Subject: Coiling machine for heavy compression springs

Hello,

We supply machinery to spring makers, and we need a CNC machine that coils compression springs from heavy wire. Our customers now buy these springs in because their own coilers stop at 3 mm wire. We expect to sell 40 machines a year and can pay about 75,000 euros each.

The wire is 3 to 8 mm thick, and the 8 mm grade reaches 1500 MPa. Springs measure up to 100 mm outside diameter, wound to either hand. The 8 mm ones start at 60 mm. Ends are closed, and pitch may vary along the spring. We want wire fed at 50 m/min or more, and 100 short springs a minute. One setter should change from one spring to another within an hour.

The customer's decoiler stands on the left and pays out at 1350 mm above the floor, give or take 30 mm. The supply is 380 V, 50 Hz, three phases with neutral and earth, fused at 63 A.

The machine must stand on 2.8 m by 1.6 m with its doors shut and the operator's panel in any working position. The work lamp may reach over the edge. Our customers' trucks lift 4 tonnes.

These shops are dirty. Hard scale falls off the wire all day and gets into everything that slides.

The customer fences the tool area himself and needs somewhere to connect the gate's switch. Pressing a stop or opening a guard must take power off the motors even if one contact has stuck.

Please tell us which of these points you can confirm from the design, and which must wait for the first machine.

Kind regards,
Purchasing

The designer's answer:

**What 8 mm wire demands**

The thickest wire sets every load. I size for a coil of 50 mm outside diameter, tighter than the 60 asked, so its mean radius is 21 mm.

- Bending: 1500 × 8³/6 = 128 N m.
- Push: 128 N m / 0.021 m = 6.1 kN for the bend alone. Straightener, guides and coiling tools add friction, so I allow 12 kN in all.
- Cut: 50.3 mm² × 1500 × 0.7 = 53 kN.

**Layout and what loses**

Rolls and tools work in front of an upright wall, with the gears and most motors behind it.

| Choice | Taken | Alternative | Why it loses |
|---|---|---|---|
| Roll shafts | two walls, 260 apart | both bearings in one 50 plate | a 13 kN pinch puts 13 × 90/24 = 49 kN on the rear bearing, against 3.8 kN |
| Wall thickness | 50 | 75 | adds about 0.6 t and passes the 4 t limit |
| Feed | four roll pairs | three pairs | they grip with 11 kN; 12 is needed |
| Feed drive | one servo and gears | a servo on each of eight rolls | eight motors and drives work against the price |
| Cutter | crank | servo and ball screw as on the coiling slides | gives 38 kN at its peak; 53 is needed |
| Diameter | two servo-driven points | one point and a forming mandrel | every small change of diameter needs another mandrel |
| Base | welded plate | iron casting | 40 a year must pay for the pattern of a one-tonne casting |

**Gripping the wire without crushing it**

Each pair is pressed together with up to 13 kN by disc springs under a hand screw. A round groove touches the wire only at its bottom: 13 × 2 × 0.1 × 4 = 10.4 kN of grip, which is too little. The groove is therefore a pointed arch that touches at 45° on both flanks, which gives 10.4/cos 45° = 14.7 kN.

A 15 kW servo drives all eight rolls through a 10:1 gearbox, a pinion of 32 teeth, three idlers and roll gears of 38 teeth. Its 95.5 N m become 926 N m at the pinion, and 926 × 38/32/0.073 m = 15 kN at the wire before gear losses. The rolls turn at 1500/10 × 32/38 = 126 rpm. The wire touches them 73 mm from their axes, so it runs at 58 m/min. The next motor size, 22 kW, would bring the machine to about 60 A before its controls.

**Coiling, pitch and both hands**

Two points stand 36° above and below the wire line. The last one bends the wire over about 20 mm, so it takes 128/0.020 = 6.4 kN. The first takes more. Each slide has 17.2 N m on a 5 mm lead: 17.2 × 2π × 0.9/0.005 = 19 kN. The same motor, screw and bearings also drive the pitch finger, which helps the price.

Pitch comes from a wedge on the lower vertical slide or from the finger, pushed out through the wall. For the other hand, the mandrel goes below the wire, and a mirrored cutter and wedge change places.

**Cutting against a mandrel that must move**

The crank has a throw of 16. The blade meets 8 mm wire 8.5 before the end of its stroke, where the lever is 14, or about 18 with friction. The cut takes 53 × 18 = 950 N m. The servo's peak through a 20:1 gearbox is 84 × 20 × 0.94 = 1580 N m.

The mandrel must follow the coil's top. A motorised screw lifts its slide, and two M20 bolts clamp it. At 175 kN each, with four friction faces at 0.1, they hold 4 × 17.5 = 70 kN against 53.

**Keeping scale out**

Felt strips in the floors of the box ways wipe the slides' backs. Lip seals protect the front bearings of the roll shafts and cranks, and the ball screws' bearings. A pump oils rams, yokes and gears, and used oil from between the walls drains into a can.

**Materials and processes at 40 a year**

Most pieces are cut or machined from stock. Casting is kept for shapes that would waste a block.

| Pieces | Material | Process and what it asks |
|---|---|---|
| Base | S235 | laser- and plasma-cut plates, welded, stress-relieved; after that only the table is machined |
| Walls | S355 | flame-cut, machined all over, nickel plated |
| Ties | C45 | turned; their spigots set the rear wall from the front one |
| Covers, doors, hood | DC01 | laser-cut, folded or rolled |
| Feed shafts, cranks | 42CrMo4 | turned and ground, with reliefs at the shoulders |
| Gears | 20MnCr5 | hobbed, case-hardened |
| Rolls, wire guides, wedges | D2 | machined soft, hardened, ground |
| Cutters, mandrel | high-speed steel M2 | milled soft, hardened, ground |
| Point tips | tungsten carbide | wire-cut, brazed on |
| Ram and point guides | GJL-300 | milled from continuous-cast bar, ways ground |
| Motor brackets, pitch lantern | GJL-300 | sand-cast with draft, then machined |
| Console frame | 6061-T6 | sawn bar, milled |
| Key frame | PA12 | printed from nylon powder |

Rolls, guides, mandrel, cutter, wedge and points are change parts. Other wire sizes use other sets on the same seats.

**Bought parts**

Servos, planetary gearboxes, ball screws, bearings, couplings, straightener rolls, drives, switchgear, oil pump, panel computer, lamp, locks and hinges are bought.

**Order of assembly**

1. Weld and machine the base, then bolt and dowel the front wall from below.
2. Push in the feed shafts from the front and add their gears from behind. Fit cranks, mandrel slide and pitch rods.
3. Add eight ties and the rear wall. Press on the rear bearings against an anvil on each shaft's front end, and only then close the idlers' covers.
4. Add gearboxes, motors, the lift drive, the cutter's and wedge's slides and the coiling slides.
5. Fit rolls, guides and straightener, then electrics, hood and doors.

**Check against the brief**

| Target | Verdict |
|---|---|
| 3 to 8 mm wire | missed for thinner wire: the model has only the 8 mm set, and the grooves, guide bores, mandrels, blades and points for the other sizes have to be worked out, with the range that each set covers; 8 mm is to be tested: it passes the guides with 0.2 play, but the 12 kN push is an estimate |
| 8 mm springs from 60 mm, up to 100 mm outside diameter, both hands | met in reach: the tools are set for 50, and the mandrel reaches coils of 120 above and below the wire; over 92, the cutter's holder moves to a second seat |
| Closed ends, varying pitch | to be tested |
| 50 m/min | met: 58 |
| 100 springs a minute | to be tested: a crank turn at 150 rpm takes 0.4 of the 0.6 s, and the rest feeds at most 0.19 m, little over one turn of a 60 mm spring in 8 mm wire; how far feed and crank can overlap has to be worked out, and the buyer asked which springs he means |
| Change within an hour | to be tested |
| Wire height | met: 1350 |
| 63 A supply | 51 A for the servo drives and about 5 A for the rest; to be measured |
| 2.8 × 1.6 m | met: about 2.5 × 1.3 m with the console at its widest and furthest forward |
| 4 t | not shown: 3.5 t is planned, and the masses of all pieces have to be added up before release; the first machine will be weighed |
| Scale | to be tested; the yokes, pitch rods and mandrel slide have no wipers in the model yet, and need them |
| Stops and fence | to be tested; the circuit has two channels, two contactors in series and a fence socket |
| 75,000 euros | not costed; served by the plate base, the single feed motor and the shared slide drive, but bought parts and working hours still have to be priced |

Weak spots that stay open:

- The cutter's servo can push 1580/18 = 88 kN where the blade meets 8 mm wire, and more towards the stroke's end. The mandrel clamps hold 70. The drive needs a torque limit that stays below 70 × 14 = 980 N m there, since friction may be lower than assumed, and falls with the crank's lever.
- No sensor shows that those clamps are tight, and the setter works them from behind with a long bit. Each clamp needs a sensor that keeps the cutter from starting.

One that the circuit answers: the tool face has no guard until the customer's fence is up. A plug that bridges the fence socket would let the machine run like that, so the socket has none: both stop channels stay open there, and the motors get no power before the gate's switch is connected.

design.py (build123d, millimetres) builds the pieces and their assembly, and ends with product, the parts list, where each made piece names the folder of its shop programs. Its other words: bodies: what moves as one, the first standing still; joins: how the copies of a body hold; joints: a tree, each at 0 in the pose drawn; stops: copies that meet at the end of a range; loops: pins that close a linkage; couples: gears, screws, belts and cables; followers: pushed along until they touch; springs: their two ends; order: each copy with the way it comes from, and how far; show: about six seconds of the product at work; yearly: how many are made in a year; spec: the ratings, loads, sizes and flows of such a product; drives: what moves each axis; tools: tool points with their payload; harnesses: wires and cables with their ends, holds and runs, cut to length; tolerances: datums, sizes and fits that matter, by piece. Part 1 of 9:

FILE: design.py
"""CNC compression spring coiler for wire of 3 to 8 mm: four pairs of feed rolls, two coiling slides, cutter, pitch tools and mandrel lift."""

import math
from contextlib import contextmanager
from itertools import groupby

from build123d import *


def polar(radius, angle, about=(0, 0)):
    return (about[0] + radius * math.cos(math.radians(angle)), about[1] + radius * math.sin(math.radians(angle)))


def circle_of(diameter, count, start=45, about=((0, 0),)):
    return [polar(diameter / 2, start + 360 * k / count, centre) for centre in about for k in range(count)]


def grid(us, vs):
    return [(u, v) for u in us for v in vs]


def both(size, about=0):
    return (about - size, about + size)


# ---------------------------------------------------------------- sizes
# What sits on the walls is given as (X, Y, Z): X to the right, Y above the wire line, Z out from the front wall's face.

# Metric screws: pitch, tap drill, clearance hole, cap head, counterbore, hexagon key
# Cap screws are of class 12.9; on what turns or strokes they go in with thread locker, unless the setter undoes them.
PITCH = {4: 0.7, 5: 0.8, 6: 1, 8: 1.25, 10: 1.5, 12: 1.75, 16: 2, 20: 2.5, 24: 3}
CORE = {4: 3.3, 5: 4.2, 6: 5, 8: 6.8, 10: 8.5, 12: 10.2, 16: 14, 20: 17.5, 24: 21}
CLEAR = {4: 4.5, 5: 5.5, 6: 6.6, 8: 9, 10: 11, 12: 13.5, 16: 17.5, 20: 22}
HEAD = {4: 7, 5: 8.5, 6: 10, 8: 13, 10: 16, 12: 18, 16: 24, 20: 30}
BUTTON_HEAD = {4: 7.6, 5: 9.5, 6: 10.5}
SINK = {4: 8, 5: 10, 6: 11, 8: 15, 10: 18, 12: 20, 16: 26, 20: 33}
HEX_KEY = {4: 3, 5: 4, 6: 5, 8: 6, 10: 8, 12: 10, 16: 14, 20: 17}
PLAY = 0.05  # a side, in slideways and pilots
END_ROOM = 1  # before and behind each floating bearing, and at a shoulder that must not bear
TIGHT, SLIP = 0.015, 0.02  # on a diameter: over for k6 journals and m6 dowels, under for keyed seats and tenons
RELIEF_W, RELIEF, RELIEF_ROOT = 3, 1.6, 0.6  # at ground shoulders: width, what comes off the diameter, and the radius in its corners
ROOT, ROOT_BEVEL = 0.5, 0.6  # radius in keyways and in the inside corners of hardened pieces, and the bevel on an edge that lies in one
REAMING = 0.2  # what a reamer takes from the drilled hole
PLATE_EDGE = 0.5  # chamfer on the walls' upright edges, and round the table and the top plate; all other cut edges of plate and sheet are brushed to R0.3 before coating
DIAMOND_LAND, DIAMOND_FLANK = 1.5, 30  # a diamond pin: the width of its two lands, and the slope of the flats beside them
WASHER = (10.5, 20, 2)  # ISO 7089 M10, 300 HV
SPRING_WASHER = (20.2, 33.6, 4)  # DIN 127 B, pressed flat
OIL_WAY, OIL_PORT, OIL_GROOVE = 4, (6, 8), (5, 1)  # drilled passage; a port's thread and its depth; a groove's width and depth
O_RING, O_RING_SEAT = (4, 1.5), (7.2, 1.2)  # where a passage crosses a joint

# Bearings: bore, outside, width
ROLL_BEARING = (55, 100, 25)  # 22211
GEAR_BEARING = (40, 80, 23)  # 22208
CRANK_BEARING = (85, 150, 36)  # 22217
TAIL_BEARING, TAIL_BALL = (80, 125, 22), 13.5  # 6016
SCREW_BEARING = (25, 52, 15)  # 7602025-2RS
LIFT_BEARING = (25, 60, 24)  # 51405
# The straightener's rolls are set on a taper and bend 8 wire with 85, 60 and 25 N m: 7.7 kN on a roll, and 10,000 km of wire to a set of rolls.
BANK_BEARING = (20, 47, 25)  # grooved track roller of the NUTR 20 pattern

# Base
BASE_HALF, BASE_FRONT, BASE_BACK, BASE_H = 835, -250, 850, 700
BASE_PLATE, TOP_PLATE, FLOOR_PLATE, RIB_PLATE = 16, 30, 12, 10
SKIRT_H = BASE_H - TOP_PLATE
OVERHANG = 20
RECESS_HALF, RECESS_Y = 485, 45
NOTCH_HALF, NOTCH_Y = 455, -5  # the recess in the top plate
FLOOR_Z = 30
LEFT_OPENING = (-20, 620, FLOOR_Z, 650)  # y, y, z, z
RIGHT_OPENING = (20, 700, 80, 620)
HAND_HOLE = (100, 430, 200, 620)
REAR_OPENING = (30, 480, 50, 650)  # x, x, z, z on each side
RIB_Y = 470
RIB_VENTS = [((-450, -230), (60, 180)), ((-180, 90), (190, 285)), ((180, 450), (90, 300))]  # x and z: fresh air under each group of drives
PAD_D, PAD_H, PADS, LEVELLER = 80, 18, grid(both(760), (-175, 775)), 20  # each pad is the nut of a levelling foot of this size
FOOT_D, FOOT_H, FOOT_STUD = 110, 16, 72  # the feet stand inside the skirt and press the floor with 0.9 N/mm2
FOOT_PORT, FOOT_PORTS, FOOT_COVER, FOOT_COVER_SCREWS = (70, 80), [(y, 90) for x, y in PADS if x > 0], (96, 130), grid([0], both(53))  # for a spanner on the right feet
ENTRY_AT, ENTRY, ENTRY_CUT, ENTRY_CORNER, ENTRY_SCREWS = (550, 278), (147, 58, 25), (112, 36), 12, grid(both(65), both(16))  # the frame that seals the gear room from the switchgear
SUMP, SUMP_DEPTH, DRAIN, DRAIN_L = ((-660, 440), (90, 300)), 6, (-635, 130), 22  # catches the used oil between the walls, and is always open to the can
CAN, CAN_AT, CAN_MOUTH = (130, 190, 230), (-735, -35), (0, 55, 265)  # holds more than the pump's tank
SPARE_TOOLS_AT = [(-790, 270), (-735, 330)]  # the tools for the other hand lie in the open bay
HATCH_LAP = 25
HATCH_STUD, HATCH_STRAP_L = (150, 585), 340  # its earth strap lets the hatch come away far enough to undo the nut
FOAM_T, FOAM_FITTED, DOOR_SEAL_W, DOOR_FRAME_LAP = 3, 2, 8, 4  # the strip that seals the hatch and the base's doors; how far a door's frame lies on the plate
HATCH_SCREWS = grid((RIGHT_OPENING[0] - 12, RIGHT_OPENING[1] + 12), (110, 350, 590))
ISOLATOR_AT, ISOLATOR_L, ISOLATOR_SCREWS = (780, 605), 85, grid(both(34), both(34))
LEG_SWITCH_AT, LEG_SWITCH_SCREWS = (661, 503), grid([0], both(35))
PUMP_AT, PUMP_SCREWS = (0, 240), grid(both(131), [172])  # y and z of the tank's underside
# Servo drives: width, height, depth, holes across, holes upright, screw
FEED_DRIVE, CUT_DRIVE, SLIDE_DRIVE = (260, 400, 260, 230, 383.2, 6), (135, 290, 230, 118, 275.6, 5), (110, 260, 200, 94, 245.6, 5)
DRIVE_TOP, DRIVE_EAR = 600, 18
DRIVES = {"wedge": ("Cutter drive", CUT_DRIVE, 24), "cutter": ("Cutter drive", CUT_DRIVE, -127), "feed": ("Feed drive", FEED_DRIVE, -340),
          "upper point": ("Slide drive", SLIDE_DRIVE, 163), "lower point": ("Slide drive", SLIDE_DRIVE, 289), "push pitch": ("Slide drive", SLIDE_DRIVE, 415)}
LIFT_DRIVE, LIFT_DRIVE_AT = (72, 160, 130, 56, 146, 5), (630, 500)  # on the right partition

# Feed rolls, guides, mandrel, cutter, wedge and points are change parts, made to the wire and the coil. The set drawn is for 8 wire;
# the sets for thinner wire have finer grooves, a narrower mandrel and longer, thinner blades, on the same seats.

# Walls
WIRE_D, WIRE_HEIGHT, WIRE_OUT = 8, 1350, 75
WALL_HALF, WALL_T, WALL_GAP, WALL_R = 685, 50, 260, 220
WALL_FOOT, WALL_TOP = BASE_H - WIRE_HEIGHT, 600
REAR_IN = -WALL_T - WALL_GAP
REAR_OUT = REAR_IN - WALL_T
WALL_MIDDLES = (WALL_T / 2, -REAR_IN + WALL_T / 2)
CORNER = (WALL_HALF - WALL_R, WALL_TOP - WALL_R)
WALL_BOLTS = (-600, -400, -130, 300, 420, 600)  # M16 from below into the front wall
WALL_DOWELS, EARTH_STUD = both(660), (400, -520)
PULL_DOWEL = (20, 55, 10, 18)  # ISO 8735: diameter, length, the puller's thread and its depth
CLEAT, CLEAT_X, CLEAT_SCREWS = (100, 12, 120), both(550), grid(both(32), [60])  # leg, wall and length of the angles that hold the rear wall down, inside the hood's doors
EYE_X = both(345)  # M24 for lifting eyes
REACH_X, REACH_HALF = (330, 560), 260  # the rear wall's opening to the swing shoes and the lift screw
SHEET, SEAM = 2.5, 0.5
TIE_D, TIE_BORE, TIE_SCREWS, TIE_SINK = 60, 24, (40, 220), 36
TIE_SPIGOT = (50, 4)  # each end bottoms in an H7 seat, bored in one setting with the wall's bearing seats
TIE_R = WALL_R - SHEET - TIE_D / 2
SIDE_TIES, CORNER_TIE, TOP_TIES = (-560, 290), 15, both(445)
TIES = ([(side * (CORNER[0] + TIE_R), y, 90 - 90 * side) for side in both(1) for y in SIDE_TIES]
        + [(*polar(TIE_R, 90 - side * (90 - CORNER_TIE), (side * CORNER[0], CORNER[1])), 90 - side * (90 - CORNER_TIE)) for side in both(1)]
        + [(x, CORNER[1] + TIE_R, 90) for x in TOP_TIES])  # X, Y, and the way that its cover screws face

# Feed
MODULE, GEAR_W, BACKLASH = 4, 50, 0.3
ROLL_TEETH, IDLER_TEETH, PINION_TEETH = 38, 36, 32
TOOTH_ROOT, HUB_ROOT = 0.3 * MODULE, 2  # fillets
ROLL_PITCH, ROLL_D, ROLL_W, ROLL_PILOT = 175, 150, 24, 76
# The groove is a pointed arch whose flanks hug the wire and wedge it: 1.7 GPa under the full pinch, and 15 kN of push at a friction of 0.1.
ROLL_FLANK, ROLL_CONTACT, ROLL_GROOVE_ROOT, ROLL_LIP = 0.55 * WIRE_D, 45, 2, 0.5  # the flanks' radius and where they touch; radii at the root and the edges
ROLL_X = [-570 + k * ROLL_PITCH for k in range(4)]
ROLL_Y = MODULE * ROLL_TEETH / 2
IDLER_Y = -ROLL_Y - math.sqrt((MODULE * (ROLL_TEETH + IDLER_TEETH) / 2) ** 2 - (ROLL_PITCH / 2) ** 2)
LOWER_ROLLS, UPPER_ROLLS = grid(ROLL_X, [-ROLL_Y]), grid(ROLL_X, [ROLL_Y])
IDLERS = [(x + ROLL_PITCH / 2, IDLER_Y) for x in ROLL_X[:3]]
PINION = (IDLERS[1][0], IDLER_Y - MODULE * (IDLER_TEETH + PINION_TEETH) / 2)
ROLL_BACK, ROLL_FRONT = both(ROLL_W / 2, WIRE_OUT)
CLAMP_D, CLAMP_T, BOSS_D, BOSS_Z = 130, 14, 68, 124
ROLL_SCREWS = circle_of(98, 8, 22.5)
NOSE_D, NOSE_Z, NECK_D, SHAFT_D = 50, 30, 65, 53
# A feed shaft has no groove where it bends most: its lock nut clamps rear bearing, gear, sleeve and front bearing against the neck.
SHAFT_SLEEVE, SLEEVE_PILOT = (54, NECK_D), 8  # bore and outside of the tube; the length of the journal that centres it
SHAFT_LEAD, CRANK_LEAD = 1.5, 2  # of the lock nuts' threads
SHAFT_NUT, SHAFT_NUT_SCREWS = (58, 22), circle_of(49, 4)  # a socket turns it by its slots, and its locking screws face the bore's mouth
GEAR_BORE, GEAR_Z, PINION_WASHER = 45, -250, (75, 8)
KEY, IDLER_KEY = (14, 9, 45, 5.5, 3.8), (16, 10, 45, 6, 4.3)  # DIN 6885 A: width, height, length, depth in the shaft and in the hub
KEY_SUNK, KEY_ROOM = KEY[3:]
# The middle idler takes 26 kN and 1050 N m of rotating bending: 64 N/mm2 in its seat, whose shoulders have ground fillets and no reliefs.
IDLER_BORE, IDLER_SHAFT_D, IDLER_HUB, IDLER_ROOT, IDLER_SPACER = 55, 66, 80, 2, (68, 6)
NOSE_KEY_Z, GEAR_KEY_Z = 57, -280
SPIGOT = 2  # of the front caps
FLOAT_Z = -SPIGOT - END_ROOM  # the face of the front bearings, which float
SEAT_Z = REAR_IN - 5  # the shoulder of the rear bearings
CAP_D, CAP_T, CAP_PCD = 136, 16, 112
ROLL_SEAL = (65, 85, 10)
COVER_D, COVER_T, COVER_PCD = 126, 10, 106
REAR_CAP_D, REAR_CAP_T, REAR_CAP_PCD, REAR_CAP_FLAT, REAR_CAP_RECESS = 110, 12, 95, 45, 4
WINDOW_W, WINDOW_Y, SLOT_W, SLOT_TOP = 125, (7, 162), 60, 247
BLOCK_Y = (-64, 76)  # from the upper roll's axis
# The disc springs carry the pinch from nothing up, with 7.4 kN/mm: a sixth of a turn of the screw for 3 wire, and 2.4 mm for 8 wire, as drawn.
# The gap under the nut shows how far they are pressed, and closes before they are flat.
SPRING_H, PINCH_NUT_Z, PINCH_THREAD, PINCH_LEAD = 26, (0.8, 50), 30, 2
PINCH_H = SLOT_TOP - ROLL_Y - BLOCK_Y[1]
PINCH_TRAVEL, PINCH_LIFT, PINCH_TILT = 7.5, 5, 1  # of the screw; of the block, once the springs are slack; of the shaft in its bearings
PINCH_TIP, TOMMY_D = 16, 14  # the small tip turns easily on the wall: 70 N m, or 175 N on a bar of 400, gives the full pinch
PINCH_NUT_D, PINCH_PILOT = 74, 25
BLOCK_T, PINCH_KEEPER_T, PINCH_KEEPER_X = 70, 10, (WINDOW_W / 2 - 8, WINDOW_W / 2 + 17)  # two keepers on the wall's back stand in grooves of each block
PINCH_KEEPER_L, PINCH_KEEPER_SCREWS = 150, grid([WINDOW_W / 2 + 9], both(55))
RAISERS, RAISER_D, RAISER_L = grid(both(48), [-32]), 16, 28  # die springs under each block, as fitted
# Each nozzle meters its own 0.2 cm3 from the pump's pulse, every three minutes: one over each upper gear, one over each idler, and one where the pinion runs into mesh.
NOZZLE_L, NOZZLE_BODY, NOZZLE_PIPE = 38, 22, (1.5, 3)  # length, and that of its hexagon; its pipe's bore and outside
DRIP_Y, DRIP_RAIL, DRIP_END = 210, (20, 45), 25  # over the upper gears: section, and length past the outer nozzles
DRIP_THREAD = 10  # depth at both ends of its gallery
DRIP_X, DRIP_Z = (ROLL_X[0] - DRIP_END, ROLL_X[-1] + DRIP_END), GEAR_Z - GEAR_W / 2 - REAR_IN
DRIP_SCREWS = grid((IDLERS[0][0], IDLERS[2][0]), [DRIP_Y])
MESH_Y, NOZZLE_BLOCK_X = PINION[1] + MODULE * PINION_TEETH / 2, (PINION[0] - 124, PINION[0] - 80)
NOZZLE_INLET, NOZZLE_BLOCK_SCREWS = 13, grid(both(5, NOZZLE_BLOCK_X[0] + 11), [MESH_Y])

# Wire guides
GUIDE_X = [ROLL_X[0] + (k - 0.5) * ROLL_PITCH for k in range(5)]
GUIDE_H, GUIDE_W, GUIDE_REACH, GUIDE_BORE = 16, 26, 57, WIRE_D + 0.2
INLET_REACH, EXIT_REACH = 28, 75.5
EXIT_NOSE, EXIT_LIP, LARGEST_COIL = 8, 0.3 * WIRE_D, 120  # the nose's height, and how far it stands before the wire's axis where the coil comes round
BELL_MOUTH = (10, 5)  # where the wire enters a guide: diameter and length
POST_W, POST_H, EXIT_POST_REACH = 46, 126, 57.5
POST_SCREWS, POST_SEAT = grid([0], both(50)), 40
GUIDE_SCREWS, GUIDE_CLAMP = grid([0], both(24)), (42, 66, 10)
EXIT_CLAMP_X, LUG_W, LUG_NOTCH = 14, 30, 2  # the posts' lugs stand in notches of the guides

# Straightener: each bank has X along the wire and Z along its rolls' axes
BANK_X = (-802, -1000)
BANK_L, BANK_W, BANK_Z = 184, 148, (-40, -14)
BANK_ROLL_W, BANK_RACE, BANK_OFFSET, BANK_PITCH = 24, 37, 26, 30
AXLE_D, AXLE_SHOULDER = BANK_BEARING[0] - SLIP, 30  # the slider's axle, and the length of the pad under it
AXLE_WASHER = (10.5, 30, 2.5)  # ISO 7093 M10
BANK_ROLLS = [(k * BANK_PITCH, 1 if k % 2 else -1) for k in range(-2, 3)]  # X, and the side of the wire
SLIDER, SLIDER_CORNER = (22, (-61, 63), 12), 4.5  # width, ends, thickness; the radius in its pocket
SLIDER_TRAVEL = (-5, 3)  # 3 wire is touched at -2.5
BAR_W, BAR_T, BAR_SCREWS = 21, 18, grid((-78, 15, 78), [66])
BANK_SCREWS = grid(both(81), both(22))
SHELF_SCREWS = [(81, -22), (81, 22), (-15, 66), (15, -66)]
EYE_T, EYE_FUNNEL, EYE_SCREWS = 16, (16, 60), grid(both(9), [-30])
BRACKET_T, SHELF_T, SHELF_X = 20, 25, (-1025, -896)
FOOT_SCREWS = grid(both(40), [-WALL_T / 2])  # Y and Z on the wall's left edge

# Vertical slides: Y runs outward from the coiling centre
CENTRE_X = 140
# The blade meets 8 wire 8.5 before the stroke's end, on a lever of 14, or 18 with friction: a cut of 53 kN takes 950 N m, and the servo's peak gives 88 kN.
CRANK_Y, THROW, CRANK_POSE = 467, 16, 70
CRANKS = grid([CENTRE_X], both(CRANK_Y))
CRANK_PIN = polar(THROW, 90 + CRANK_POSE, (0, CRANK_Y))
STROKE_LEFT = round(CRANK_PIN[1] - CRANK_Y + THROW, 1)
PIN_D, PIN_BUSH_D, DISC_D, DIE_BLOCK = 40, 44, 95, (60, 52)
PIN_ROOT, KEYWAY_RUN_OUT = 1.5, (66, 8)  # fillet under the pin; chip room behind the keyway
CRANK_SEAL = (95, 115, 12)
RETAINER_D, RETAINER_T, RETAINER_PCD = 190, 12, 170
WAY_HALF, WAY_FLOOR, WAY_TOP, KEEPER_T = 72, 15, 39, 15
RAM_WING, RAM_HALF, RAM_TOP = 46, 38, 55
RAM_Y, RAM_GUIDE_Y = (190, 401), (140, 355)
RAM_GUIDE_SCREWS = grid([61], (165, 220, 275, 330))
RAM_DOWELS, RAM_PORT = [(61, 192.5), (-61, 302.5)], (0, 275)
RAM_PIN, YOKE_PIN = (10, 30, 18), (8, 24, 14)  # that locate the guides: diameter, length, and depth in the wall
RAM_GROOVE = [(42, 250), (-42, 250), (42, 300), (-42, 300)]
WIPER, WIPER_SEAT, RAM_WIPER_Y = (90, 8, 6), 5, 234
GIB_T, GIB_DIMPLE, GIB_SCREWS = 4, (6.2, 1.5), grid((192.5, 247.5, 302.5), [27])
YOKE_Y, YOKE_WING, YOKE_HALF, YOKE_Z = (RAM_Y[1], 521), 80, 72, (30, 60, 75)
TONGUE_Y, TONGUE_HALF, TONGUE_SCREWS = 302, 32, grid(both(20), (318, 345, 372))
YOKE_CORNER = 6.5  # in its slot and at its tongue's root
YOKE_GUIDE_X, YOKE_GUIDE_Y = (68, 111), (375, 520)
YOKE_GUIDE_SCREWS = grid([94], (390, 447.5, 505))
YOKE_DOWELS, YOKE_PORT = grid([98], both(30, 447.5)), (103, 432)
YOKE_OIL_Z = (YOKE_Z[0] + YOKE_Z[1]) / 2
YOKE_GROOVE = grid(both(29.5, 447.5), [YOKE_OIL_Z])  # the yoke covers it over the whole stroke
YOKE_SLOT_HALF, YOKE_GALLERY_D, YOKE_GALLERY_Y = 56, 7, CRANK_PIN[1] - DIE_BLOCK[1] / 2 - 8
HOLDER_Y, HOLDER_TOP, HOLDER_SCREW_X = (125, 247), 92, both(29)
SEAT_STEP, TENON_Y, TENON_H = 28, (RAM_Y[0], RAM_Y[0] + 10), 5  # the ram has a second seat for the holder, so far out
HOLDER_ROWS = [HOLDER_Y[1] - 10 - k * SEAT_STEP for k in range(3)]
HOLDER_SCREWS = grid(HOLDER_SCREW_X, HOLDER_ROWS[:2])
TOOL_HALF, TOOL_Z, TOOL_END, TOOL_CORNER = 20, (63, 83), 180, 5.5
TOOL_SETTING = (-6, 42)  # by the backing screw, for coils of 44 to 92; the second seat and a shorter screw take the cutter on to 120
TOOL_CLAMP_Y, TOOL_CLAMP_L, TOOL_CLAMP_T, TOOL_LAND = 150, 44, 16, TOOL_Z[1] + 0.5
TOOL_SCREWS = grid(HOLDER_SCREW_X, both(12, TOOL_CLAMP_Y))
TOOL_SET_SCREW, TOOL_FLAT = 12, 1.5  # it bears in a recess so deep, which keeps the loosened tool in
BACKING_SCREW, BACKING_L = 16, 60
CUTTER_TIP, CUTTER_RAKE, CUTTER_FLANK, BLADE_GAP = 36 + STROKE_LEFT, 2, 14, 0.6  # the stroke ends at the anvil's edge
BLADE_FRONT = WIRE_OUT + 5 * WIRE_D / 8  # at the cut a closed turn has risen a third of a wire, so the next one stays 1.7 clear
WEDGE_TIP, WEDGE_RISE, WEDGE_RAMP, WEDGE_ROOT = STROKE_LEFT - 26, 20, 30, 58  # its tip goes from 6 under the wire line to 26 over it, and spreads the turn by 18

# Mandrel and its lift
COIL_R = 21  # mean radius of the spring that the tools are set for
MANDREL, MANDREL_NECK = (16, 36), TOOL_Z[0] - 3
MANDREL_NOSE, MANDREL_TIP = 30, BLADE_FRONT + 0.5  # 4 under the coil's bore; it ends behind the second turn, so that the cut spring goes down with the blade and falls
MANDREL_BLOCK, MANDREL_INSERT = (76, 130, 52), (50, 82, 36)
MANDREL_SCREWS, MANDREL_SET_SCREWS = grid(both(11), both(53)), grid(both(9), [34])
MANDREL_TENON = (30, 10)  # hands the cut on from the block to the slide
SEAT_BAND = 0.015  # plus or minus, on each flank of the tenon, of its slot and of the insert's pocket
LIFT_OVERRUN, LIFT_TRIP = 6, 2  # to each hard stop: from the mandrel's place for the largest coil, and from the limit sensor's axis
LIFT_TONGUE, LIFT_FLANGE, LIFT_REACH = (44, 270), (100, 25), LARGEST_COIL - WIRE_D - COIL_R + LIFT_OVERRUN
# Two clamps, keyed into the slide, draw its flange onto the wall. Their bolts reach back through sleeves to a slot in the rear wall, for a long hexagon bit that is worked through the hood's right door.
# With moly paste each gives 175 kN at 480 N m, which holds 70 kN on oily faces (friction 0.1). The setter slackens them to jog the lift; the controller doesn't move it while coiling.
LIFT_CLAMP, LIFT_CLAMP_KEY, LIFT_CLAMP_Y = (72, 48, 14), 20, 90
LIFT_PROUD = 0.3  # the block's seat stands so far before the wall, so that block and flange run free on the plated plate
CLAMP_BOLT, CLAMP_BOLT_L, CLAMP_SLACK, CLAMP_WASHER, CLAMP_SLEEVE = 20, 300, 180, (21, 37, 3), (22, 38)  # the washer is ISO 7089, 300 HV
CLAMP_HEAD_Z = LIFT_CLAMP[2] - 1 - CLAMP_BOLT_L
KNOCK_OUT_D = 20  # through the arm and the slide, for a drift
LIFT_X, LIFT_Z = 265, -120
LIFT_ARM_Y, LIFT_ARM_T, LIFT_ARM_END, LIFT_ARM_FOOT = (68, 132), 89.5, LIFT_X - CENTRE_X + 42, 44  # from the mandrel
LIFT_ARM_STEP = (20, 34.5)  # below this height its foot is so thin, which leaves room for the drift
LIFT_ARM_SCREWS, LIFT_ARM_DOWELS = grid(both(32), (-25, 105)), grid([0], (-28, 116))
LIFT_NIPPLE = (0, -125)
LIFT_SCREW_D, LIFT_LEAD, LIFT_THREAD, LIFT_NUT_D, LIFT_NUT_SCREWS = 32, 6, 540, 48, circle_of(64, 4)
LIFT_SHANK, THRUST_COLLAR = 32, (50, 8)  # the screw's plain length under its shoulder; the collar that backs each thrust bearing
ROOF_HALF, ROOF_T, ROOF_SCREWS = 415, 15, (*both(395), *both(170))
LIFT_BED_X, LIFT_BED_Y, LIFT_BED_T, LIFT_BED_SCREWS = (-135, 315), (28, 178), 10, grid((-115, 190), (40, 155))
LIFT_DECK = ROOF_T + LIFT_BED_T
BRIDGE_W, BRIDGE_T, LEDGE = 110, 50, 32  # its ends lie on ledges in the walls
BRIDGE_SCREW_X, BRIDGE_PORT_Z = both(32, LIFT_X), -7.5
LIFT_SEAT, LIFT_RECESS = -16, 3  # floor of the upper thrust bearing, from the walls' top; depth of the lower one's seat
WORM_CENTRES, WORM_H, WORM_RATIO = 30, 45, 15
WORM_CASE, WORM_FACES, WORM_SHAFT_Z = (both(40), (-57, 40)), both(29, WORM_H), both(31.5, WORM_H)  # worm box 030
WORM_BORE, WORM_SPIGOT, WORM_SCREWS, WORM_THREAD = 14, 55, circle_of(65, 4, 0), 12  # worm box 030
WORM_SEAT_Y, WORM_SEAT_SCREWS, WORM_TOP, WORM_COVER_SINK = (-74, 57), grid(both(30), (-65, 48)), 100, 11
GEARHEAD_X, GEARHEAD_SCREWS = -160, grid((-52, -16), both(54))  # the gearhead's face from the lift screw

# Push pitch
PITCH_X, PITCH_RODS, PITCH_STROKE, ROD_D, ROD_BODY_D, ROD_NOSE_D = 62, both(95), 40, 25, 45, 35
BUSH, FRONT_BUSH = (ROD_D, 32, 25), (ROD_NOSE_D, 41, 40)
# Setting a pitch in 8 wire takes up to 5.5 kN: 120 N/mm2 in the rod and in the finger, whose tip gives 0.4.
PITCH_HEAD, FINGER_SCREWS, FINGER_BOLT, FINGER_T = (-27, 38, 27, 55), grid([-18], both(18)), 12, 15  # left, right, half height, thickness
CROSSHEAD_Z = (-288, -248)
ROD_END, ROD_FLAT = 47, (1, 14)  # in the head's blind bore; depth and length of the flats for the set screws
LANTERN_L, LANTERN_D, LANTERN_BORE, LANTERN_SPIGOT = 160, 142, 110, (60, 5)
LANTERN_GRIP, LANTERN_WINDOW, LANTERN_CORNER, LANTERN_SCREWS = (132, 25), (both(36), (31, 111)), 8.5, circle_of(92, 4)
LANTERN_FLAT = 44  # from its axis: room for a ratchet of 64 on the mandrel's clamp bolts
DRAFT, POCKET_DRAFT, CAST_FILLET = 1, 1.5, 8  # on the castings

# Coiling slides: X runs outward from the coiling centre
POINT_ANGLE, POINT_RANGE = 36, (-60, 30)
POINT_SWING = (-19.4, 2.4)  # in the arc slots, from the other slide to the ram's guide
ARCS, ARC_W = ((230, 66), (380, 73)), 15  # radius and half angle of each slot
EAR_Y, EAR_T = 86, 16
SHOE_T, SHOE_RIM, SHOE_TONGUE = 14, 14, 6
EARS = [(math.sqrt(radius ** 2 - EAR_Y ** 2), y) for radius, _ in ARCS for y in both(EAR_Y)]
POINT_GUIDE_X, POINT_KEEPER_X, POINT_SLIDE_X = (132, 395), (149, 271), (140, 355)
POINT_KEEPER_SCREWS = grid((162, 210, 258), [59])
STOP_PIN_X, STOP_PIN_D, STOP_PIN_L = 250, 16, 24  # bears the servo's rated thrust
PIVOT_X, SWIVEL_R, SWIVEL_AT, SWIVEL = 198, 45, 35, 15
PIVOT_D, PIVOT_L, PIVOT_SUNK, PIVOT_THREAD, PIVOT_HEAD = 12, 30, 10, (10, 16), (18, 8)  # shoulder screw of ISO 7379
SWIVEL_SCREWS = [polar(SWIVEL_R, 180 + a, (PIVOT_X, 0)) for a in both(SWIVEL_AT)]
POINT, POINT_X, POINT_CORNER = 16, (-135, -22), 4.5  # section; tip and butt from the pivot, for coils of 15 to 120; radius in its pocket
TIP_HALF, TIP_L, TIP_LIP, TIP_Z = 6, 14, 1.5, (70, 82)  # the carbide: half width, length behind the groove's floor and before it, and its seat and top
POINT_AIM = -math.degrees(math.asin(COIL_R * math.cos(math.radians(POINT_ANGLE)) / (COIL_R + WIRE_D / 2 - POINT_X[0])))
POINT_CAP_X, POINT_CAP_T = -70, 20
POINT_CAP_SCREWS = grid([POINT_CAP_X], both(17))
NUT_HOUSING_X, NUT_HOUSING_SCREWS = (300, 345), grid((311, 334), both(28))
BRACKET_SCREWS, BRACKET_DOWELS, NUT_TENON = grid((300, 382), both(61)), grid([322.5], both(61)), 4
POINT_GROOVE = grid((272, 195), both(38))  # the grease comes in at its start
POINT_WIPER_X = 181
MOTOR_X, SCREW_Z, MOTOR_PLATE_T = 560, 105, 20

# Ball screw drive, from the motor's flange toward the work
BALL_D, BALL_LEAD, BALL_THREAD = 32, 5, 150
COUPLING_D, COUPLING_Z, COUPLING_HUB, BELLOWS_BORE = 66, (29, 112), 31, 46  # the motor's shaft ends free inside the bellows
COUPLING_SCREWS = grid([23], (COUPLING_Z[0] + 11, COUPLING_Z[1] - 11))  # of its clamp hubs: off the axis, and along it
THRUST_Z = (125, 155, 163)  # the bearings' mouth, their shoulder, the far side of their wall
THRUST_MOUTH = THRUST_Z[0] + 0.5  # the housing's face stands back, so that the cap always nips the outer rings
THRUST_CAP_D, THRUST_CAP_T, THRUST_CAP_SCREWS, THRUST_CAP_SINK = 75, 11, circle_of(63, 4, 0), 9.5  # its screws are sunk, and the coupling runs 2 clear
SCREW_SEAL, SCREW_COLLAR = (BALL_D, 45, 7), 10  # keeps the wire's scale from the bearings; the length of the ground collar that it runs on
BALL_NUT_D, BALL_FLANGE_T = 50, 12
BALL_NUT_SCREWS = [polar(32.5, a) for a in (0, 45, 135, 180, 225, 315)]  # ball nut 32, DIN 69051

# Servo flanges: square, bolt circle, spigot, spigot height, flange thickness, shaft, shaft length
SERVO_180, SERVO_220 = (180, 200, 114.3, 3.2, 18, 35, 79), (220, 235, 200, 4, 20, 55, 116)
SLIDE_MOTOR_L, CUT_MOTOR_L, FEED_MOTOR_L = 195, 255, 385
RATING_PLATE, RATING_PLATE_T = (both(18), (-140, -75)), 0.8
SOCKETS, SOCKET_H = ((36, 100), (26, 48)), 20  # power and encoder: thread, and distance from the motor's tail
PLUG_RISE, PLUG_REACH = 30, 45
REDUCER_SPIGOT, REDUCER_PCD, REDUCER_FLANGE, REDUCER_SHAFT, REDUCER_COLLAR, REDUCER_REACH = 160, 215, 15, 55, 20, 105
REDUCER_KEY, HUB_WALL, HUB_SCREW = (16, 4), 18, (8, 7.5, 22)  # key's width and height; the clamp screw's seat, offset and depth
CRANK_TAIL = REAR_OUT + REDUCER_COLLAR + END_ROOM  # clear of the gearbox's shoulder: the front bearing alone locates the crank
TAIL_Z, CRANK_SET_SCREW = (CRANK_TAIL, CRANK_TAIL + TAIL_BEARING[2]), [(0, REAR_OUT + 75)]
FEED_REDUCER_L, FEED_RATIO, CUT_REDUCER_L, CUT_RATIO = 212, 10, 234, 20

# Hood and doors
HOOD_HALF, HOOD_FRONT, HOOD_BACK = 683, -REAR_OUT, 980
HOOD_EAVES, HOOD_TOP, HOOD_RIDGE = WIRE_HEIGHT + CORNER[1], 1930, 480
HOOD_TAIL = (880, 865)  # y of the back's foot, z of its knee
HOOD_OPENING = (385, 850, 770, 1540)  # y, y, z, z
HOOD_HINGES, BASE_HINGES = (945, 1500), (150, 550)
HOOD_STRIP, HOOD_SCREW_Z = (40, 850, 5), (900, 1240, 1580)
BACK_OPENING = (-520, 380, 895, 1700)  # x, x, z, z
BACK_SCREWS = grid((BACK_OPENING[0] - 12, BACK_OPENING[1] + 12), (930, 1300, 1670))
DOOR_GAP, DOOR_RIM, LOCK_IN, DOOR_SWING = 2, 16, 38, 110
HINGE_D, HINGE_L, HINGE_HEEL, HINGE_LEAF, HINGE_SCREWS = 12, 60, 12, (22, 4), grid([15], both(20))
STOP_DEPTH, STOP_LAP, STOP_FOOT, TONGUE_L = 20, 10, 45, 45
INTERLOCK, INTERLOCK_Y, INTERLOCK_SCREWS, INTERLOCK_SEAT = ((-21, 5), both(18), (0, 13)), 80, grid([0], both(11)), 9.5  # coded magnet switch on each hood door
INTERLOCK_IN, INTERLOCK_GAP, INTERLOCK_SLOT, INTERLOCK_FOLD = 30, 3, 4, 12  # switch and magnet stand face to face, 15 clear of the steel stop; the slots set them in line
INTERLOCK_DEPTH = SHEET + 2 * INTERLOCK[2][1] + INTERLOCK_GAP
STRAP_X, STRAP_Y, STRAP_RISE, LUG_T = 50, -80, 170, 1.5  # earth strap: its stud from the door's hinge edge and middle, the height from there to its screw on the frame, its lugs
BASE_STRAP_L, HOOD_STRAP_L = 200, 220  # free lengths
BASE_STRAP = (800, (REAR_OPENING[2] + REAR_OPENING[3]) / 2 + STRAP_Y + STRAP_RISE)  # y and z on both partitions
HOOD_STRAPS = grid(both(620), [(HOOD_OPENING[2] + HOOD_OPENING[3]) / 2 + STRAP_Y - STRAP_RISE - WIRE_HEIGHT])  # on the rear wall
# The fan blows in through the left partition, and out at both doors: 500 m3/h with the filters,
# which 1 kW from the drives and 0.5 kW from the braking resistor warm by 9.5 K.
FAN_AT, FAN_D, FAN_L, FAN_CUT, FAN_GRILLE, FAN_Y, FAN_SCREWS = (308, 205), 250, 145, 292, 323, 110, grid(both(154), both(154))
FAN_ROOM = 0.5  # a side, in the partition's cut-out
FAN_PORT = (-455, 635)  # for its cable, in the rib

# Console: X right, Y up from its underside, Z toward the operator
ARM_Y, ARM_Z, ARM_END, ARM_CHAMFER, ARM_SHEET, ARM_PLATE = (-150, -20), (410, 660), 1205, 120, 3, 12
ARM_SCREWS, ARM_PORT, ARM_EARTH = grid((-125, -45), (445, 615)), (-85, 530), (-85, 450)
ARM_SOCKETS = [(930 + 52 * k, 570) for k in range(4)] + [(982, 515)]
FENCE_SOCKET = 4  # keyed unlike the others; both stop channels stay open here until the gate's switch is connected
OUTLET_AT, OUTLET_SCREWS, ARM_BUTTON = (987, 462), grid(both(29), [0]), (1068, 460)
ARM_HATCH, ARM_HATCH_SCREWS = (900, 1105, 445, 600), grid((892, 1113), (480, 570))  # x, x, z, z
POST_AT, POST_D, POST_WALL = (1126, -85), 102, 10
CONSOLE_Z, CONSOLE_TURN, CONSOLE_SWING = 1012, -48, (-20, 70)
CONSOLE_W, CONSOLE_H, CONSOLE_DEPTH = 420, 628, 110
RAIL_T, RAIL_ROUND, CONSOLE_BAR_T, PANEL_T = 18, 8, 12, 3
PANEL_HALF = CONSOLE_W / 2 - RAIL_T
SWIVEL_H, SWIVEL_BORE, DRAG_Z, SWIVEL_FLANGE_SCREWS = 16, 54, -25, grid(both(58), both(28))
RAIL_SCREWS = grid((CONSOLE_BAR_T / 2, CONSOLE_H - CONSOLE_BAR_T / 2), both(30))
PANEL_SCREW_X = (-160, 0, 160)
PANEL_SCREWS = grid(PANEL_SCREW_X, (CONSOLE_BAR_T / 2, CONSOLE_H - CONSOLE_BAR_T / 2))
SCREEN, SCREEN_Y = (338, 270), 464
SCREEN_SCREWS = grid(both(178), both(120, SCREEN_Y))
KEY_CAP, KEY_PITCH, KEY_LEFT = 19, 24, -152
KEYS = ([(KEY_LEFT + c * KEY_PITCH, y) for c in range(9) for y in (56, 56 + KEY_PITCH, 261)]
        + [(KEY_LEFT + c * KEY_PITCH, 123 + r * KEY_PITCH) for c in range(9) if c != 4 for r in range(5)])
KEYBOARD, KEYBOARD_T, KEY_FRAME_T = (both(114, KEY_LEFT + 4 * KEY_PITCH), (38, 280)), 2, 7
STANDOFF_D, STANDOFFS = 7.1, grid([KEY_LEFT + c * KEY_PITCH for c in (0, 4, 8)], (102, 241))
KEY_GAP, KEY_HINGE, TACT_H = 0.7, (3, 2.5, 0.8), 5  # round a key; width, length and thickness of its two hinges; its switch
SCREEN_DEPTH, CONSOLE_CLIP, ARM_CLIP = 40, (11, 0, 345, 90), (11, 1020, -85, 0)
STRIP_X, STRIP_W, STRIP_Y, STRIP_T = 130, 80, (16, 311), 1
START_Y, SELECTOR_Y, STOP_Y, HANDWHEEL_Y = 276, 208, 131, 56
HANDWHEEL_SCREWS = circle_of(52, 3, 90)
HANDLE_Y, HANDLE_L, HANDLE_OUT = 296, 128, 34
HANDLE_SCREWS = grid(both(HANDLE_L / 2, HANDLE_Y), [20])

# Cable ways and oil line
GLAND_THREAD, CONDUIT_D, GLAND_Y, GLAND_Z = 20, 16, (155, 95), both(-225, WIRE_HEIGHT)  # in the right panel
TRUNK_D, TRUNK_X = 19, 580
ENTRY_WAYS = {"motor entry": (TRUNK_D, TRUNK_X - ENTRY_AT[0]), "sensor entry": (14, -15)}  # size and place of each grommet
WALL_CLIPS = {"crank": (6, 170, 522, 0), "top": (6, 380, 500, 0), "wall": (16, TRUNK_X, 20, -90), "foot": (TRUNK_D, TRUNK_X, -560, -90)}  # size, X, Y and turn on the rear wall
LIFT_GLAND, LAMP_GLAND = (30, 270), (-257, 135)
RAIL_X, RAIL_BAR, RAIL_Y, RAIL_TOP, RAIL_TAB = (-85, 352), (30, 5), 780, 1680, 30
HANGER_FOOT, HOOD_ENTRY_Y = 300, 750
HOOD_ENTRIES = {"Feed cable entry": (23, RAIL_X[0] - 46), "Tool cable entry": (28, RAIL_X[1] - 46)}  # grommet and x of the frames that seal the drive bay from the hood
HOOD_GROMMET = RAIL_Y - RAIL_BAR[1] / 2 - HOOD_ENTRY_Y
PARTITION_CLIP, FLOOR_CLIP = (480, 380), (400, 620)
DRIVE_SOCKETS = (90, 160)  # power and encoder under a drive, from its back
DRIVE_TERMINALS = [(15, 120), (-40, 175), (25, 175)]  # on top of a drive: mains with 24 V and enable, bus in, bus out
HOSE_D, HOSE_CLIPS = 6, [(670, 240, 12), (770, 520, 90)]  # y, z and turn inside the left side
PUMP_OUTLET = (-55, 215, 144)
MANIFOLD, MANIFOLD_AT, MANIFOLD_SCREWS = (24, 186, 24), (-560, -540), grid([0], (20, 176))
OUTLETS, OUTLET_L = [34 + 16 * k for k in range(9)], 22  # along the manifold: seven metering units, and at the top two plain unions for the gears' nozzles
OIL_LINE_D, ELBOW_RISE, ELBOW_REACH = 4, 11, 18
OIL_CLIPS = {"a": (14, -380, -450, 0), "b": (14, -110, -450, 0), "c": (4, 140, -595, 0), "d": (12, 10, -335, 90), "e": (11, 24, -170, 90),
             "f": (11, 24, -45, 90), "g": (11, 24, 200, 90), "h": (8, 140, 335, 0), "i": (4, 331, 450, 90)}  # size, X, Y and turn behind the front wall

# Inductive sensors on brackets from the rear wall: each crank's rest position and both ends of the mandrel lift
SENSOR_Z, SENSOR_GAP, SENSOR_NOSE, SENSOR_D = -155, 2, 13, 12
SENSOR_BRACKET, SENSOR_SCREWS = (40, 40, 4), grid([28], both(11))  # width, foot and thickness
FLAG_SEAT = 40  # of the screw on the crank whose head the sensor sees
CLIP_T = 2.5
SENSOR_LINE_X = 312
SENSOR_CLIPS = {"root": (14, 470, -590, 0), "low": (12, SENSOR_LINE_X, -310, 90), "middle": (11, SENSOR_LINE_X, 90, 90), "high": (11, SENSOR_LINE_X, 330, 90),
                "lamp": (6, 0, 535, 0), "wedge": (5, 180, -590, 0)}  # size, X, Y and turn on the rear wall

# Switchgear on a chassis plate in the right bay, given as y, z and the height above the plate
CHASSIS_X, CHASSIS, CHASSIS_T = 643, ((25, 585), (90, 610)), 3
CHASSIS_POSTS, CHASSIS_POST_W, CHASSIS_SCREW_Z, FRAME_EARTH_Z = (37, 573), 24, (170, 530), 650
DUCT_W, DUCT_H, DUCT_T, DUCT_SILL, DUCT_SLOTS, DUCT_GAP = 40, 80, 1.5, 8, (6, 12.5), 32
RISER_Y, DUCT_Y, DUCT_Z = 70, (92, 577), (110, 350, 590)
ROW_L, RISER_L = DUCT_Y[1] - DUCT_Y[0], CHASSIS[1][1] - CHASSIS[1][0]
ROW_Z, ROW_SCREWS = [(a + b) / 2 for a, b in zip(DUCT_Z, DUCT_Z[1:])], grid(both(180), [0])
HAT_RAIL, RAIL_LIP = (35, 27, 7.5, 1), 2  # top-hat rail of EN 60715: over the flanges, over the hat, height, sheet; what is left under a device
POLE = 17.8
RAIL_DEVICES = {  # width, height, depth, height of the front, depth of the shoulders, terminals in a tier
    "End stop": (8, 45, 34, 30, 26, 1), "Terminal strip": (54, 46, 38, 30, 32, 15), "Earth block": (45, 70, 54, 46, 46, 5),
    "Main breaker": (4 * POLE, 85, 75, 45, 51, 4), "Feed breaker": (3 * POLE, 85, 75, 45, 51, 3), "Drive breaker": (3 * POLE, 85, 75, 45, 51, 3),
    "Control breaker": (POLE, 85, 75, 45, 51, 2), "Lift breaker": (POLE, 85, 75, 45, 51, 2), "Contactor pair": (110, 114, 137, 68, 98, 6),
    "Power supply": (40, 125, 125, 100, 110, 4),
    "Circuit protector": (36, 90, 100, 60, 80, 5), "Pump relay": (6.2, 90, 85, 40, 64, 1), "Safety relay": (22.5, 100, 122, 80, 102, 4),
    "Motion controller": (110, 100, 78, 70, 60, 20)}
TERMINAL_H, TIER = 24, 11
BRIDGE_PIN, BRIDGE_BACK = (2.2, 1, 12), (3, 6)  # a plug-in bridge: width, thickness and length of its pins; thickness and height of its insulated back
DRIVE_DUCT, DRIVE_DUCT_Y = (420, 40), 520  # two hang under the base's top
DRIVE_LINE, PUMP_PORT = (DRIVE_DUCT_Y, SKIRT_H - DRIVE_DUCT[1] / 2), (DRIVE_DUCT_Y, 644)
RESISTOR, RESISTOR_AT, RESISTOR_SCREWS = (300, 60, 30), (-20, 120), grid(both(160), [0])
SUPPLY_GLAND, SUPPLY_AT, SUPPLY_D, GROMMET_AT, GROMMET_D = 40, (690, 250), 26.7, (635, 590), 20

# Lamp
LAMP_X, LAMP_TURN, LAMP_SCREWS = -257, -105, grid(both(34), [0])
LAMP_SHOULDER, LAMP_ARMS, LAMP_POSE = 45, (322, 370), (64, -62, -142)  # slopes of the arms and of the head
LAMP_HEAD_D, LAMP_HEAD_X, LAMP_HEAD_AXIS = 110, (-23, 98), (-20, 88)


# ---------------------------------------------------------------- features
LOW, HIGH = (Align.CENTER, Align.CENTER, Align.MIN), (Align.CENTER, Align.CENTER, Align.MAX)
CUT = Mode.SUBTRACT
FACING = {"+Z": (0, 0, 0), "-Z": (180, 0, 0), "+X": (0, 90, 0), "-X": (0, -90, 0), "+Y": (-90, 0, 0), "-Y": (90, 0, 0)}


def on(side, level, points=((0, 0),)):
    """Places on the face that looks toward side; the points give the other two coordinates in the order x, y, z."""
    k = "XYZ".index(side[1])
    return [Location((*p[:k], level, *p[k:]), FACING[side]) for p in points]


def shifted(points, by):
    return [(u + by[0], v + by[1]) for u, v in points]


def each_side(points):
    return [(side * u, v) for side in both(1) for u, v in points]


def middle(span):
    return (span[0] + span[1]) / 2


def slab(xs, ys, zs, mode=Mode.ADD, radius=0, bevel=0):
    """A rectangle between two x and two y, with round or bevelled corners, extruded between two z."""
    with BuildSketch(Plane.XY.offset(min(zs))) as outline:
        with Locations((middle(xs), middle(ys))):
            Rectangle(abs(xs[1] - xs[0]), abs(ys[1] - ys[0]))
        if radius:
            fillet(outline.vertices(), radius)
        if bevel:
            chamfer(outline.vertices(), bevel)
    extrude(outline.sketch, abs(zs[1] - zs[0]), dir=(0, 0, 1), mode=mode)

def prism(points, span, along="Z", mode=Mode.ADD):
    """An outline of corners (u, v) or (u, v, radius), extruded over a span of the axis."""
    plane = {"X": Plane.YZ.offset(min(span)), "Y": Plane.XZ.offset(-max(span)), "Z": Plane.XY.offset(min(span))}[along]
    extrude(outline_on(plane, points), abs(span[1] - span[0]), dir=plane.z_dir, mode=mode)


def outline_on(plane, points):
    with BuildSketch(plane) as outline:
        Polygon(*[p[:2] for p in points], align=None)
        for p in points:
            if len(p) > 2:
                fillet(outline.vertices().sort_by_distance((p[0], p[1], 0))[0], p[2])
    return outline.sketch


def drafted(points, zs, draft=DRAFT, mode=Mode.ADD):
    """An outline of corners, taken anticlockwise, that narrows by the draft from the first z to the second."""
    corners = [Vector(p[:2]) for p in points]
    normals = [Vector(a.Y - b.Y, b.X - a.X).normalized() for a, b in zip(corners[-1:] + corners, corners + corners[:1])]
    inset = abs(zs[1] - zs[0]) * math.tan(math.radians(draft))
    far = [corner + (a + b) * inset / (1 + a.dot(b)) for corner, a, b in zip(corners, normals, normals[1:])]
    loft([outline_on(Plane.XY.offset(zs[0]), points), outline_on(Plane.XY.offset(zs[1]), [(c.X, c.Y, *p[2:]) for c, p in zip(far, points)])], ruled=True, mode=mode)


def corners_of(xs, ys, *radius):
    return [(x, y, *radius) for x, y in ((xs[0], ys[0]), (xs[1], ys[0]), (xs[1], ys[1]), (xs[0], ys[1]))]


def turned(profile, mode=Mode.ADD, roots=()):
    """A profile of (diameter, z) or (diameter, z, chamfer), revolved about z; roots are its corners that have a radius."""
    with BuildSketch(Plane.XZ) as section:
        Polygon(*[(p[0] / 2, p[1]) for p in profile], align=None)
        for d, z, size in (p for p in profile if len(p) > 2):
            chamfer(section.vertices().sort_by_distance((d / 2, z, 0))[0], size)
        for d, z, radius in roots:
            fillet(section.vertices().sort_by_distance((d / 2, z, 0))[0], radius)
    revolve(section.sketch, Axis.Z, mode=mode)


def lathed(start, *steps, bore=0, edge=1, root=0, fillets=()):
    """A turned piece from z = start up through steps of (diameter, z at its end), round a bore that may have steps too.
    Each outside corner has the chamfer that fits on it, and each relief the radius root; fillets are (diameter, z, radius)."""
    def wall(rows):
        return [(d, z) for (d, end), begin in zip(rows, [start, *[row[1] for row in rows]]) for z in (begin, end)]

    ring = wall(steps) + wall(bore if isinstance(bore, list) else [(bore, steps[-1][1])])[::-1]
    spots, profile = [Vector(d / 2, z) for d, z in ring], []
    for corner, a, b, c in zip(ring, spots[-1:] + spots, spots, spots[1:] + spots[:1]):
        sizes = [size for size in (edge, 1, 0.5) if size <= min(edge, 0.7 * ((b - a).length - root), 0.7 * ((c - b).length - root))]
        profile.append((*corner, *sizes[:1]) if corner[0] and (b - a).cross(c - b).Z > 0 else corner)
    reliefs = [(d, z, root) for before, (d, end), after in zip(steps, steps[1:], steps[2:]) if root and d < min(before[0], after[0]) for z in (before[1], end)]
    turned(profile, roots=[*reliefs, *fillets])


def journal(d, shoulder):
    """The steps of a ground seat that runs up to a shoulder."""
    return (d, shoulder - RELIEF_W), (round(d) - RELIEF, shoulder)


def threaded(d, lead, end):
    """The steps of a thread and its relief."""
    return (d, end - 2 * lead), (d - 1.6 * lead, end)


def stepped(start, *steps, bore=0, edge=0.5):
    """A shaft or ring from z = start through steps of (diameter, z at its end), chamfered at both ends."""
    way = math.copysign(edge, steps[-1][1] - start)
    profile, z = [], start
    for d, end in steps:
        profile, z = profile + [(d, z), (d, end)], end
    first, last = steps[0][0], steps[-1][0]
    turned([(bore, start), (first - 2 * edge, start), (first, start + way), *profile[1:-1], (last, z - way), (last - 2 * edge, z), (bore, z)])


def boss(places, d, height):
    with Locations(*places):
        Cylinder(d / 2, height, align=LOW)


def bored(places, d, depth):
    with Locations(*places):
        Cylinder(d / 2, depth, align=HIGH, mode=CUT)


def tapped(places, size, depth):
    """Blind threads, drilled three pitches deeper."""
    bored(places, CORE[size], depth + 3 * PITCH[size])
    bored(places, size, depth)


def reamed(places, d, depth):
    """Blind dowel holes, H7."""
    bored(places, d - REAMING, depth + 2)
    bored(places, d, depth)


def oil_port(places, depth):
    """The thread for an elbow or a nipple, and the passage that goes on from it."""
    tapped(places, *OIL_PORT)
    bored(places, OIL_WAY, depth)


def oil_groove(plane, path):
    with BuildSketch(plane) as groove:
        for a, b in zip(path, path[1:]):
            SlotCenterPoint((middle((a[0], b[0])), middle((a[1], b[1]))), b, OIL_GROOVE[0])
    extrude(groove.sketch, OIL_GROOVE[1], both=True, mode=CUT)


def sunk(size):
    return size + 0.5


def counterbored(places, size, through, depth=None):
    bored(places, CLEAR[size], through)
    bored(places, SINK[size], depth or sunk(size))


def arc_slot(centre, radius, start, end, width, zs, mode=CUT):
    with BuildSketch(Plane.XY.offset(min(zs))) as slot:
        SlotArc(Edge.make_three_point_arc(*[polar(radius, a, centre) for a in (start, (start + end) / 2, end)]), width)
    extrude(slot.sketch, abs(zs[1] - zs[0]), dir=(0, 0, 1), mode=mode)


def key_seat(d, z, key=KEY):
    width, height, length, depth, _ = key
    with BuildSketch(Plane.YZ.offset(d / 2 - depth)) as seat:
        with Locations((0, z)):
            SlotOverall(length, width, rotation=90)
    extrude(seat.sketch, height, mode=CUT)


def keyway(width, reach, zs):
    """In a hub, to DIN 6885."""
    slab((0, reach), both(width / 2), zs, CUT, radius=ROOT)


def channel(sides, zs, span, along):
    """A slot from its floor up, with a radius in both corners."""
    prism([(sides[0], zs[1]), (sides[0], zs[0], ROOT), (sides[1], zs[0], ROOT), (sides[1], zs[1])], span, along, CUT)


def edges_at(builder, **levels):
    """The edges that lie in the planes named, such as Z=10."""
    edges = builder.edges()
    for name, level in levels.items():
        edges = edges.filter_by(lambda edge: all(abs(getattr(edge @ k, name) - level) < 0.001 for k in (0, 0.5, 1)))
    return edges


def folded(path, t=SHEET):
    """The section of a sheet that lies to the left of the path and bends on a radius of one thickness."""
    normals = [Vector(a[1] - b[1], b[0] - a[0]).normalized() for a, b in zip(path, path[1:])]
    mitres = [normals[0], *[(a + b) / (1 + a.dot(b)) for a, b in zip(normals, normals[1:])], normals[-1]]
    radii = [2 * t if a.cross(b).Z > 0 else t for a, b in zip(normals, normals[1:])]
    far = [(u + t * m.X, v + t * m.Y) for (u, v), m in zip(path, mitres)]
    return [path[0], *[(*p, r) for p, r in zip(path[1:], radii)], path[-1], far[-1], *[(*p, 3 * t - r) for p, r in zip(far[1:], radii)][::-1], far[0]]


def toothed(teeth, zs):
    """Involute teeth of 20 degrees, the first on +x."""
    pitch = MODULE * teeth / 2
    base, root, tip = pitch * math.cos(math.radians(20)), pitch - 1.25 * MODULE, pitch + MODULE

    def half(r):
        involute = [math.tan(a) - a for a in (math.radians(20), math.acos(min(base / r, 1)))]
        return math.degrees((math.pi * MODULE - BACKLASH) / (4 * pitch) + involute[0] - involute[1])

    form = root + TOOTH_ROOT
    radii, foot = [form + (tip - form) * k / 5 for k in range(6)], half(form) + math.degrees(TOOTH_ROOT / root)
    with BuildSketch(Plane.XY.offset(min(zs))) as wheel:
        with BuildLine():
            for k in range(teeth):
                at, step = 360 * k / teeth, 360 / teeth
                RadiusArc(polar(root, at - foot), polar(form, at - half(form)), TOOTH_ROOT)
                Spline(*[polar(r, at - half(r)) for r in radii])
                ThreePointArc(polar(tip, at - half(tip)), polar(tip, at), polar(tip, at + half(tip)))
                Spline(*[polar(r, at + half(r)) for r in radii[::-1]])
                RadiusArc(polar(form, at + half(form)), polar(root, at + foot), TOOTH_ROOT)
                ThreePointArc(polar(root, at + foot), polar(root, at + step / 2), polar(root, at + step - foot))
        make_face()
    extrude(wheel.sketch, abs(zs[1] - zs[0]), dir=(0, 0, 1))


# ---------------------------------------------------------------- base
INSIDE_HALF = BASE_HALF - BASE_PLATE
INSIDE_Y = (BASE_FRONT + BASE_PLATE, BASE_BACK - BASE_PLATE)


def notched(half, ys, notch_half, notch_y):
    return [(-half, ys[0]), (-notch_half, ys[0]), (-notch_half, notch_y), (notch_half, notch_y), (notch_half, ys[0]), (half, ys[0]), (half, ys[1]), (-half, ys[1])]


TABLE_OUTLINE = [(*p, 5) for p in notched(BASE_HALF + OVERHANG, (BASE_FRONT - OVERHANG, BASE_BACK + OVERHANG), NOTCH_HALF, NOTCH_Y)]


def clip_foot(d):
    return d / 2 + 10


def clip_screw(d, u, v, turn):
    return polar(clip_foot(d), turn + 90, (u, v))


def drive_holes(drive):
    """The lift's small inverter has two, across its corners."""
    corners = grid(both(drive[3] / 2), both(drive[4] / 2))
    return corners[::3] if drive is LIFT_DRIVE else corners


ENTRY_PLACES = [Pos(*ENTRY_AT, 0)] + [Pos(x, HOOD_ENTRY_Y, 0) * Rot(0, 0, 90) for _, x in HOOD_ENTRIES.values()]
ENTRY_CUTS = [corners_of(both(w / 2, x), both(h / 2, y), ENTRY_CORNER)
              for (w, h), (x, y) in [(ENTRY_CUT, ENTRY_AT)] + [(ENTRY_CUT[::-1], (x, HOOD_ENTRY_Y)) for _, x in HOOD_ENTRIES.values()]]
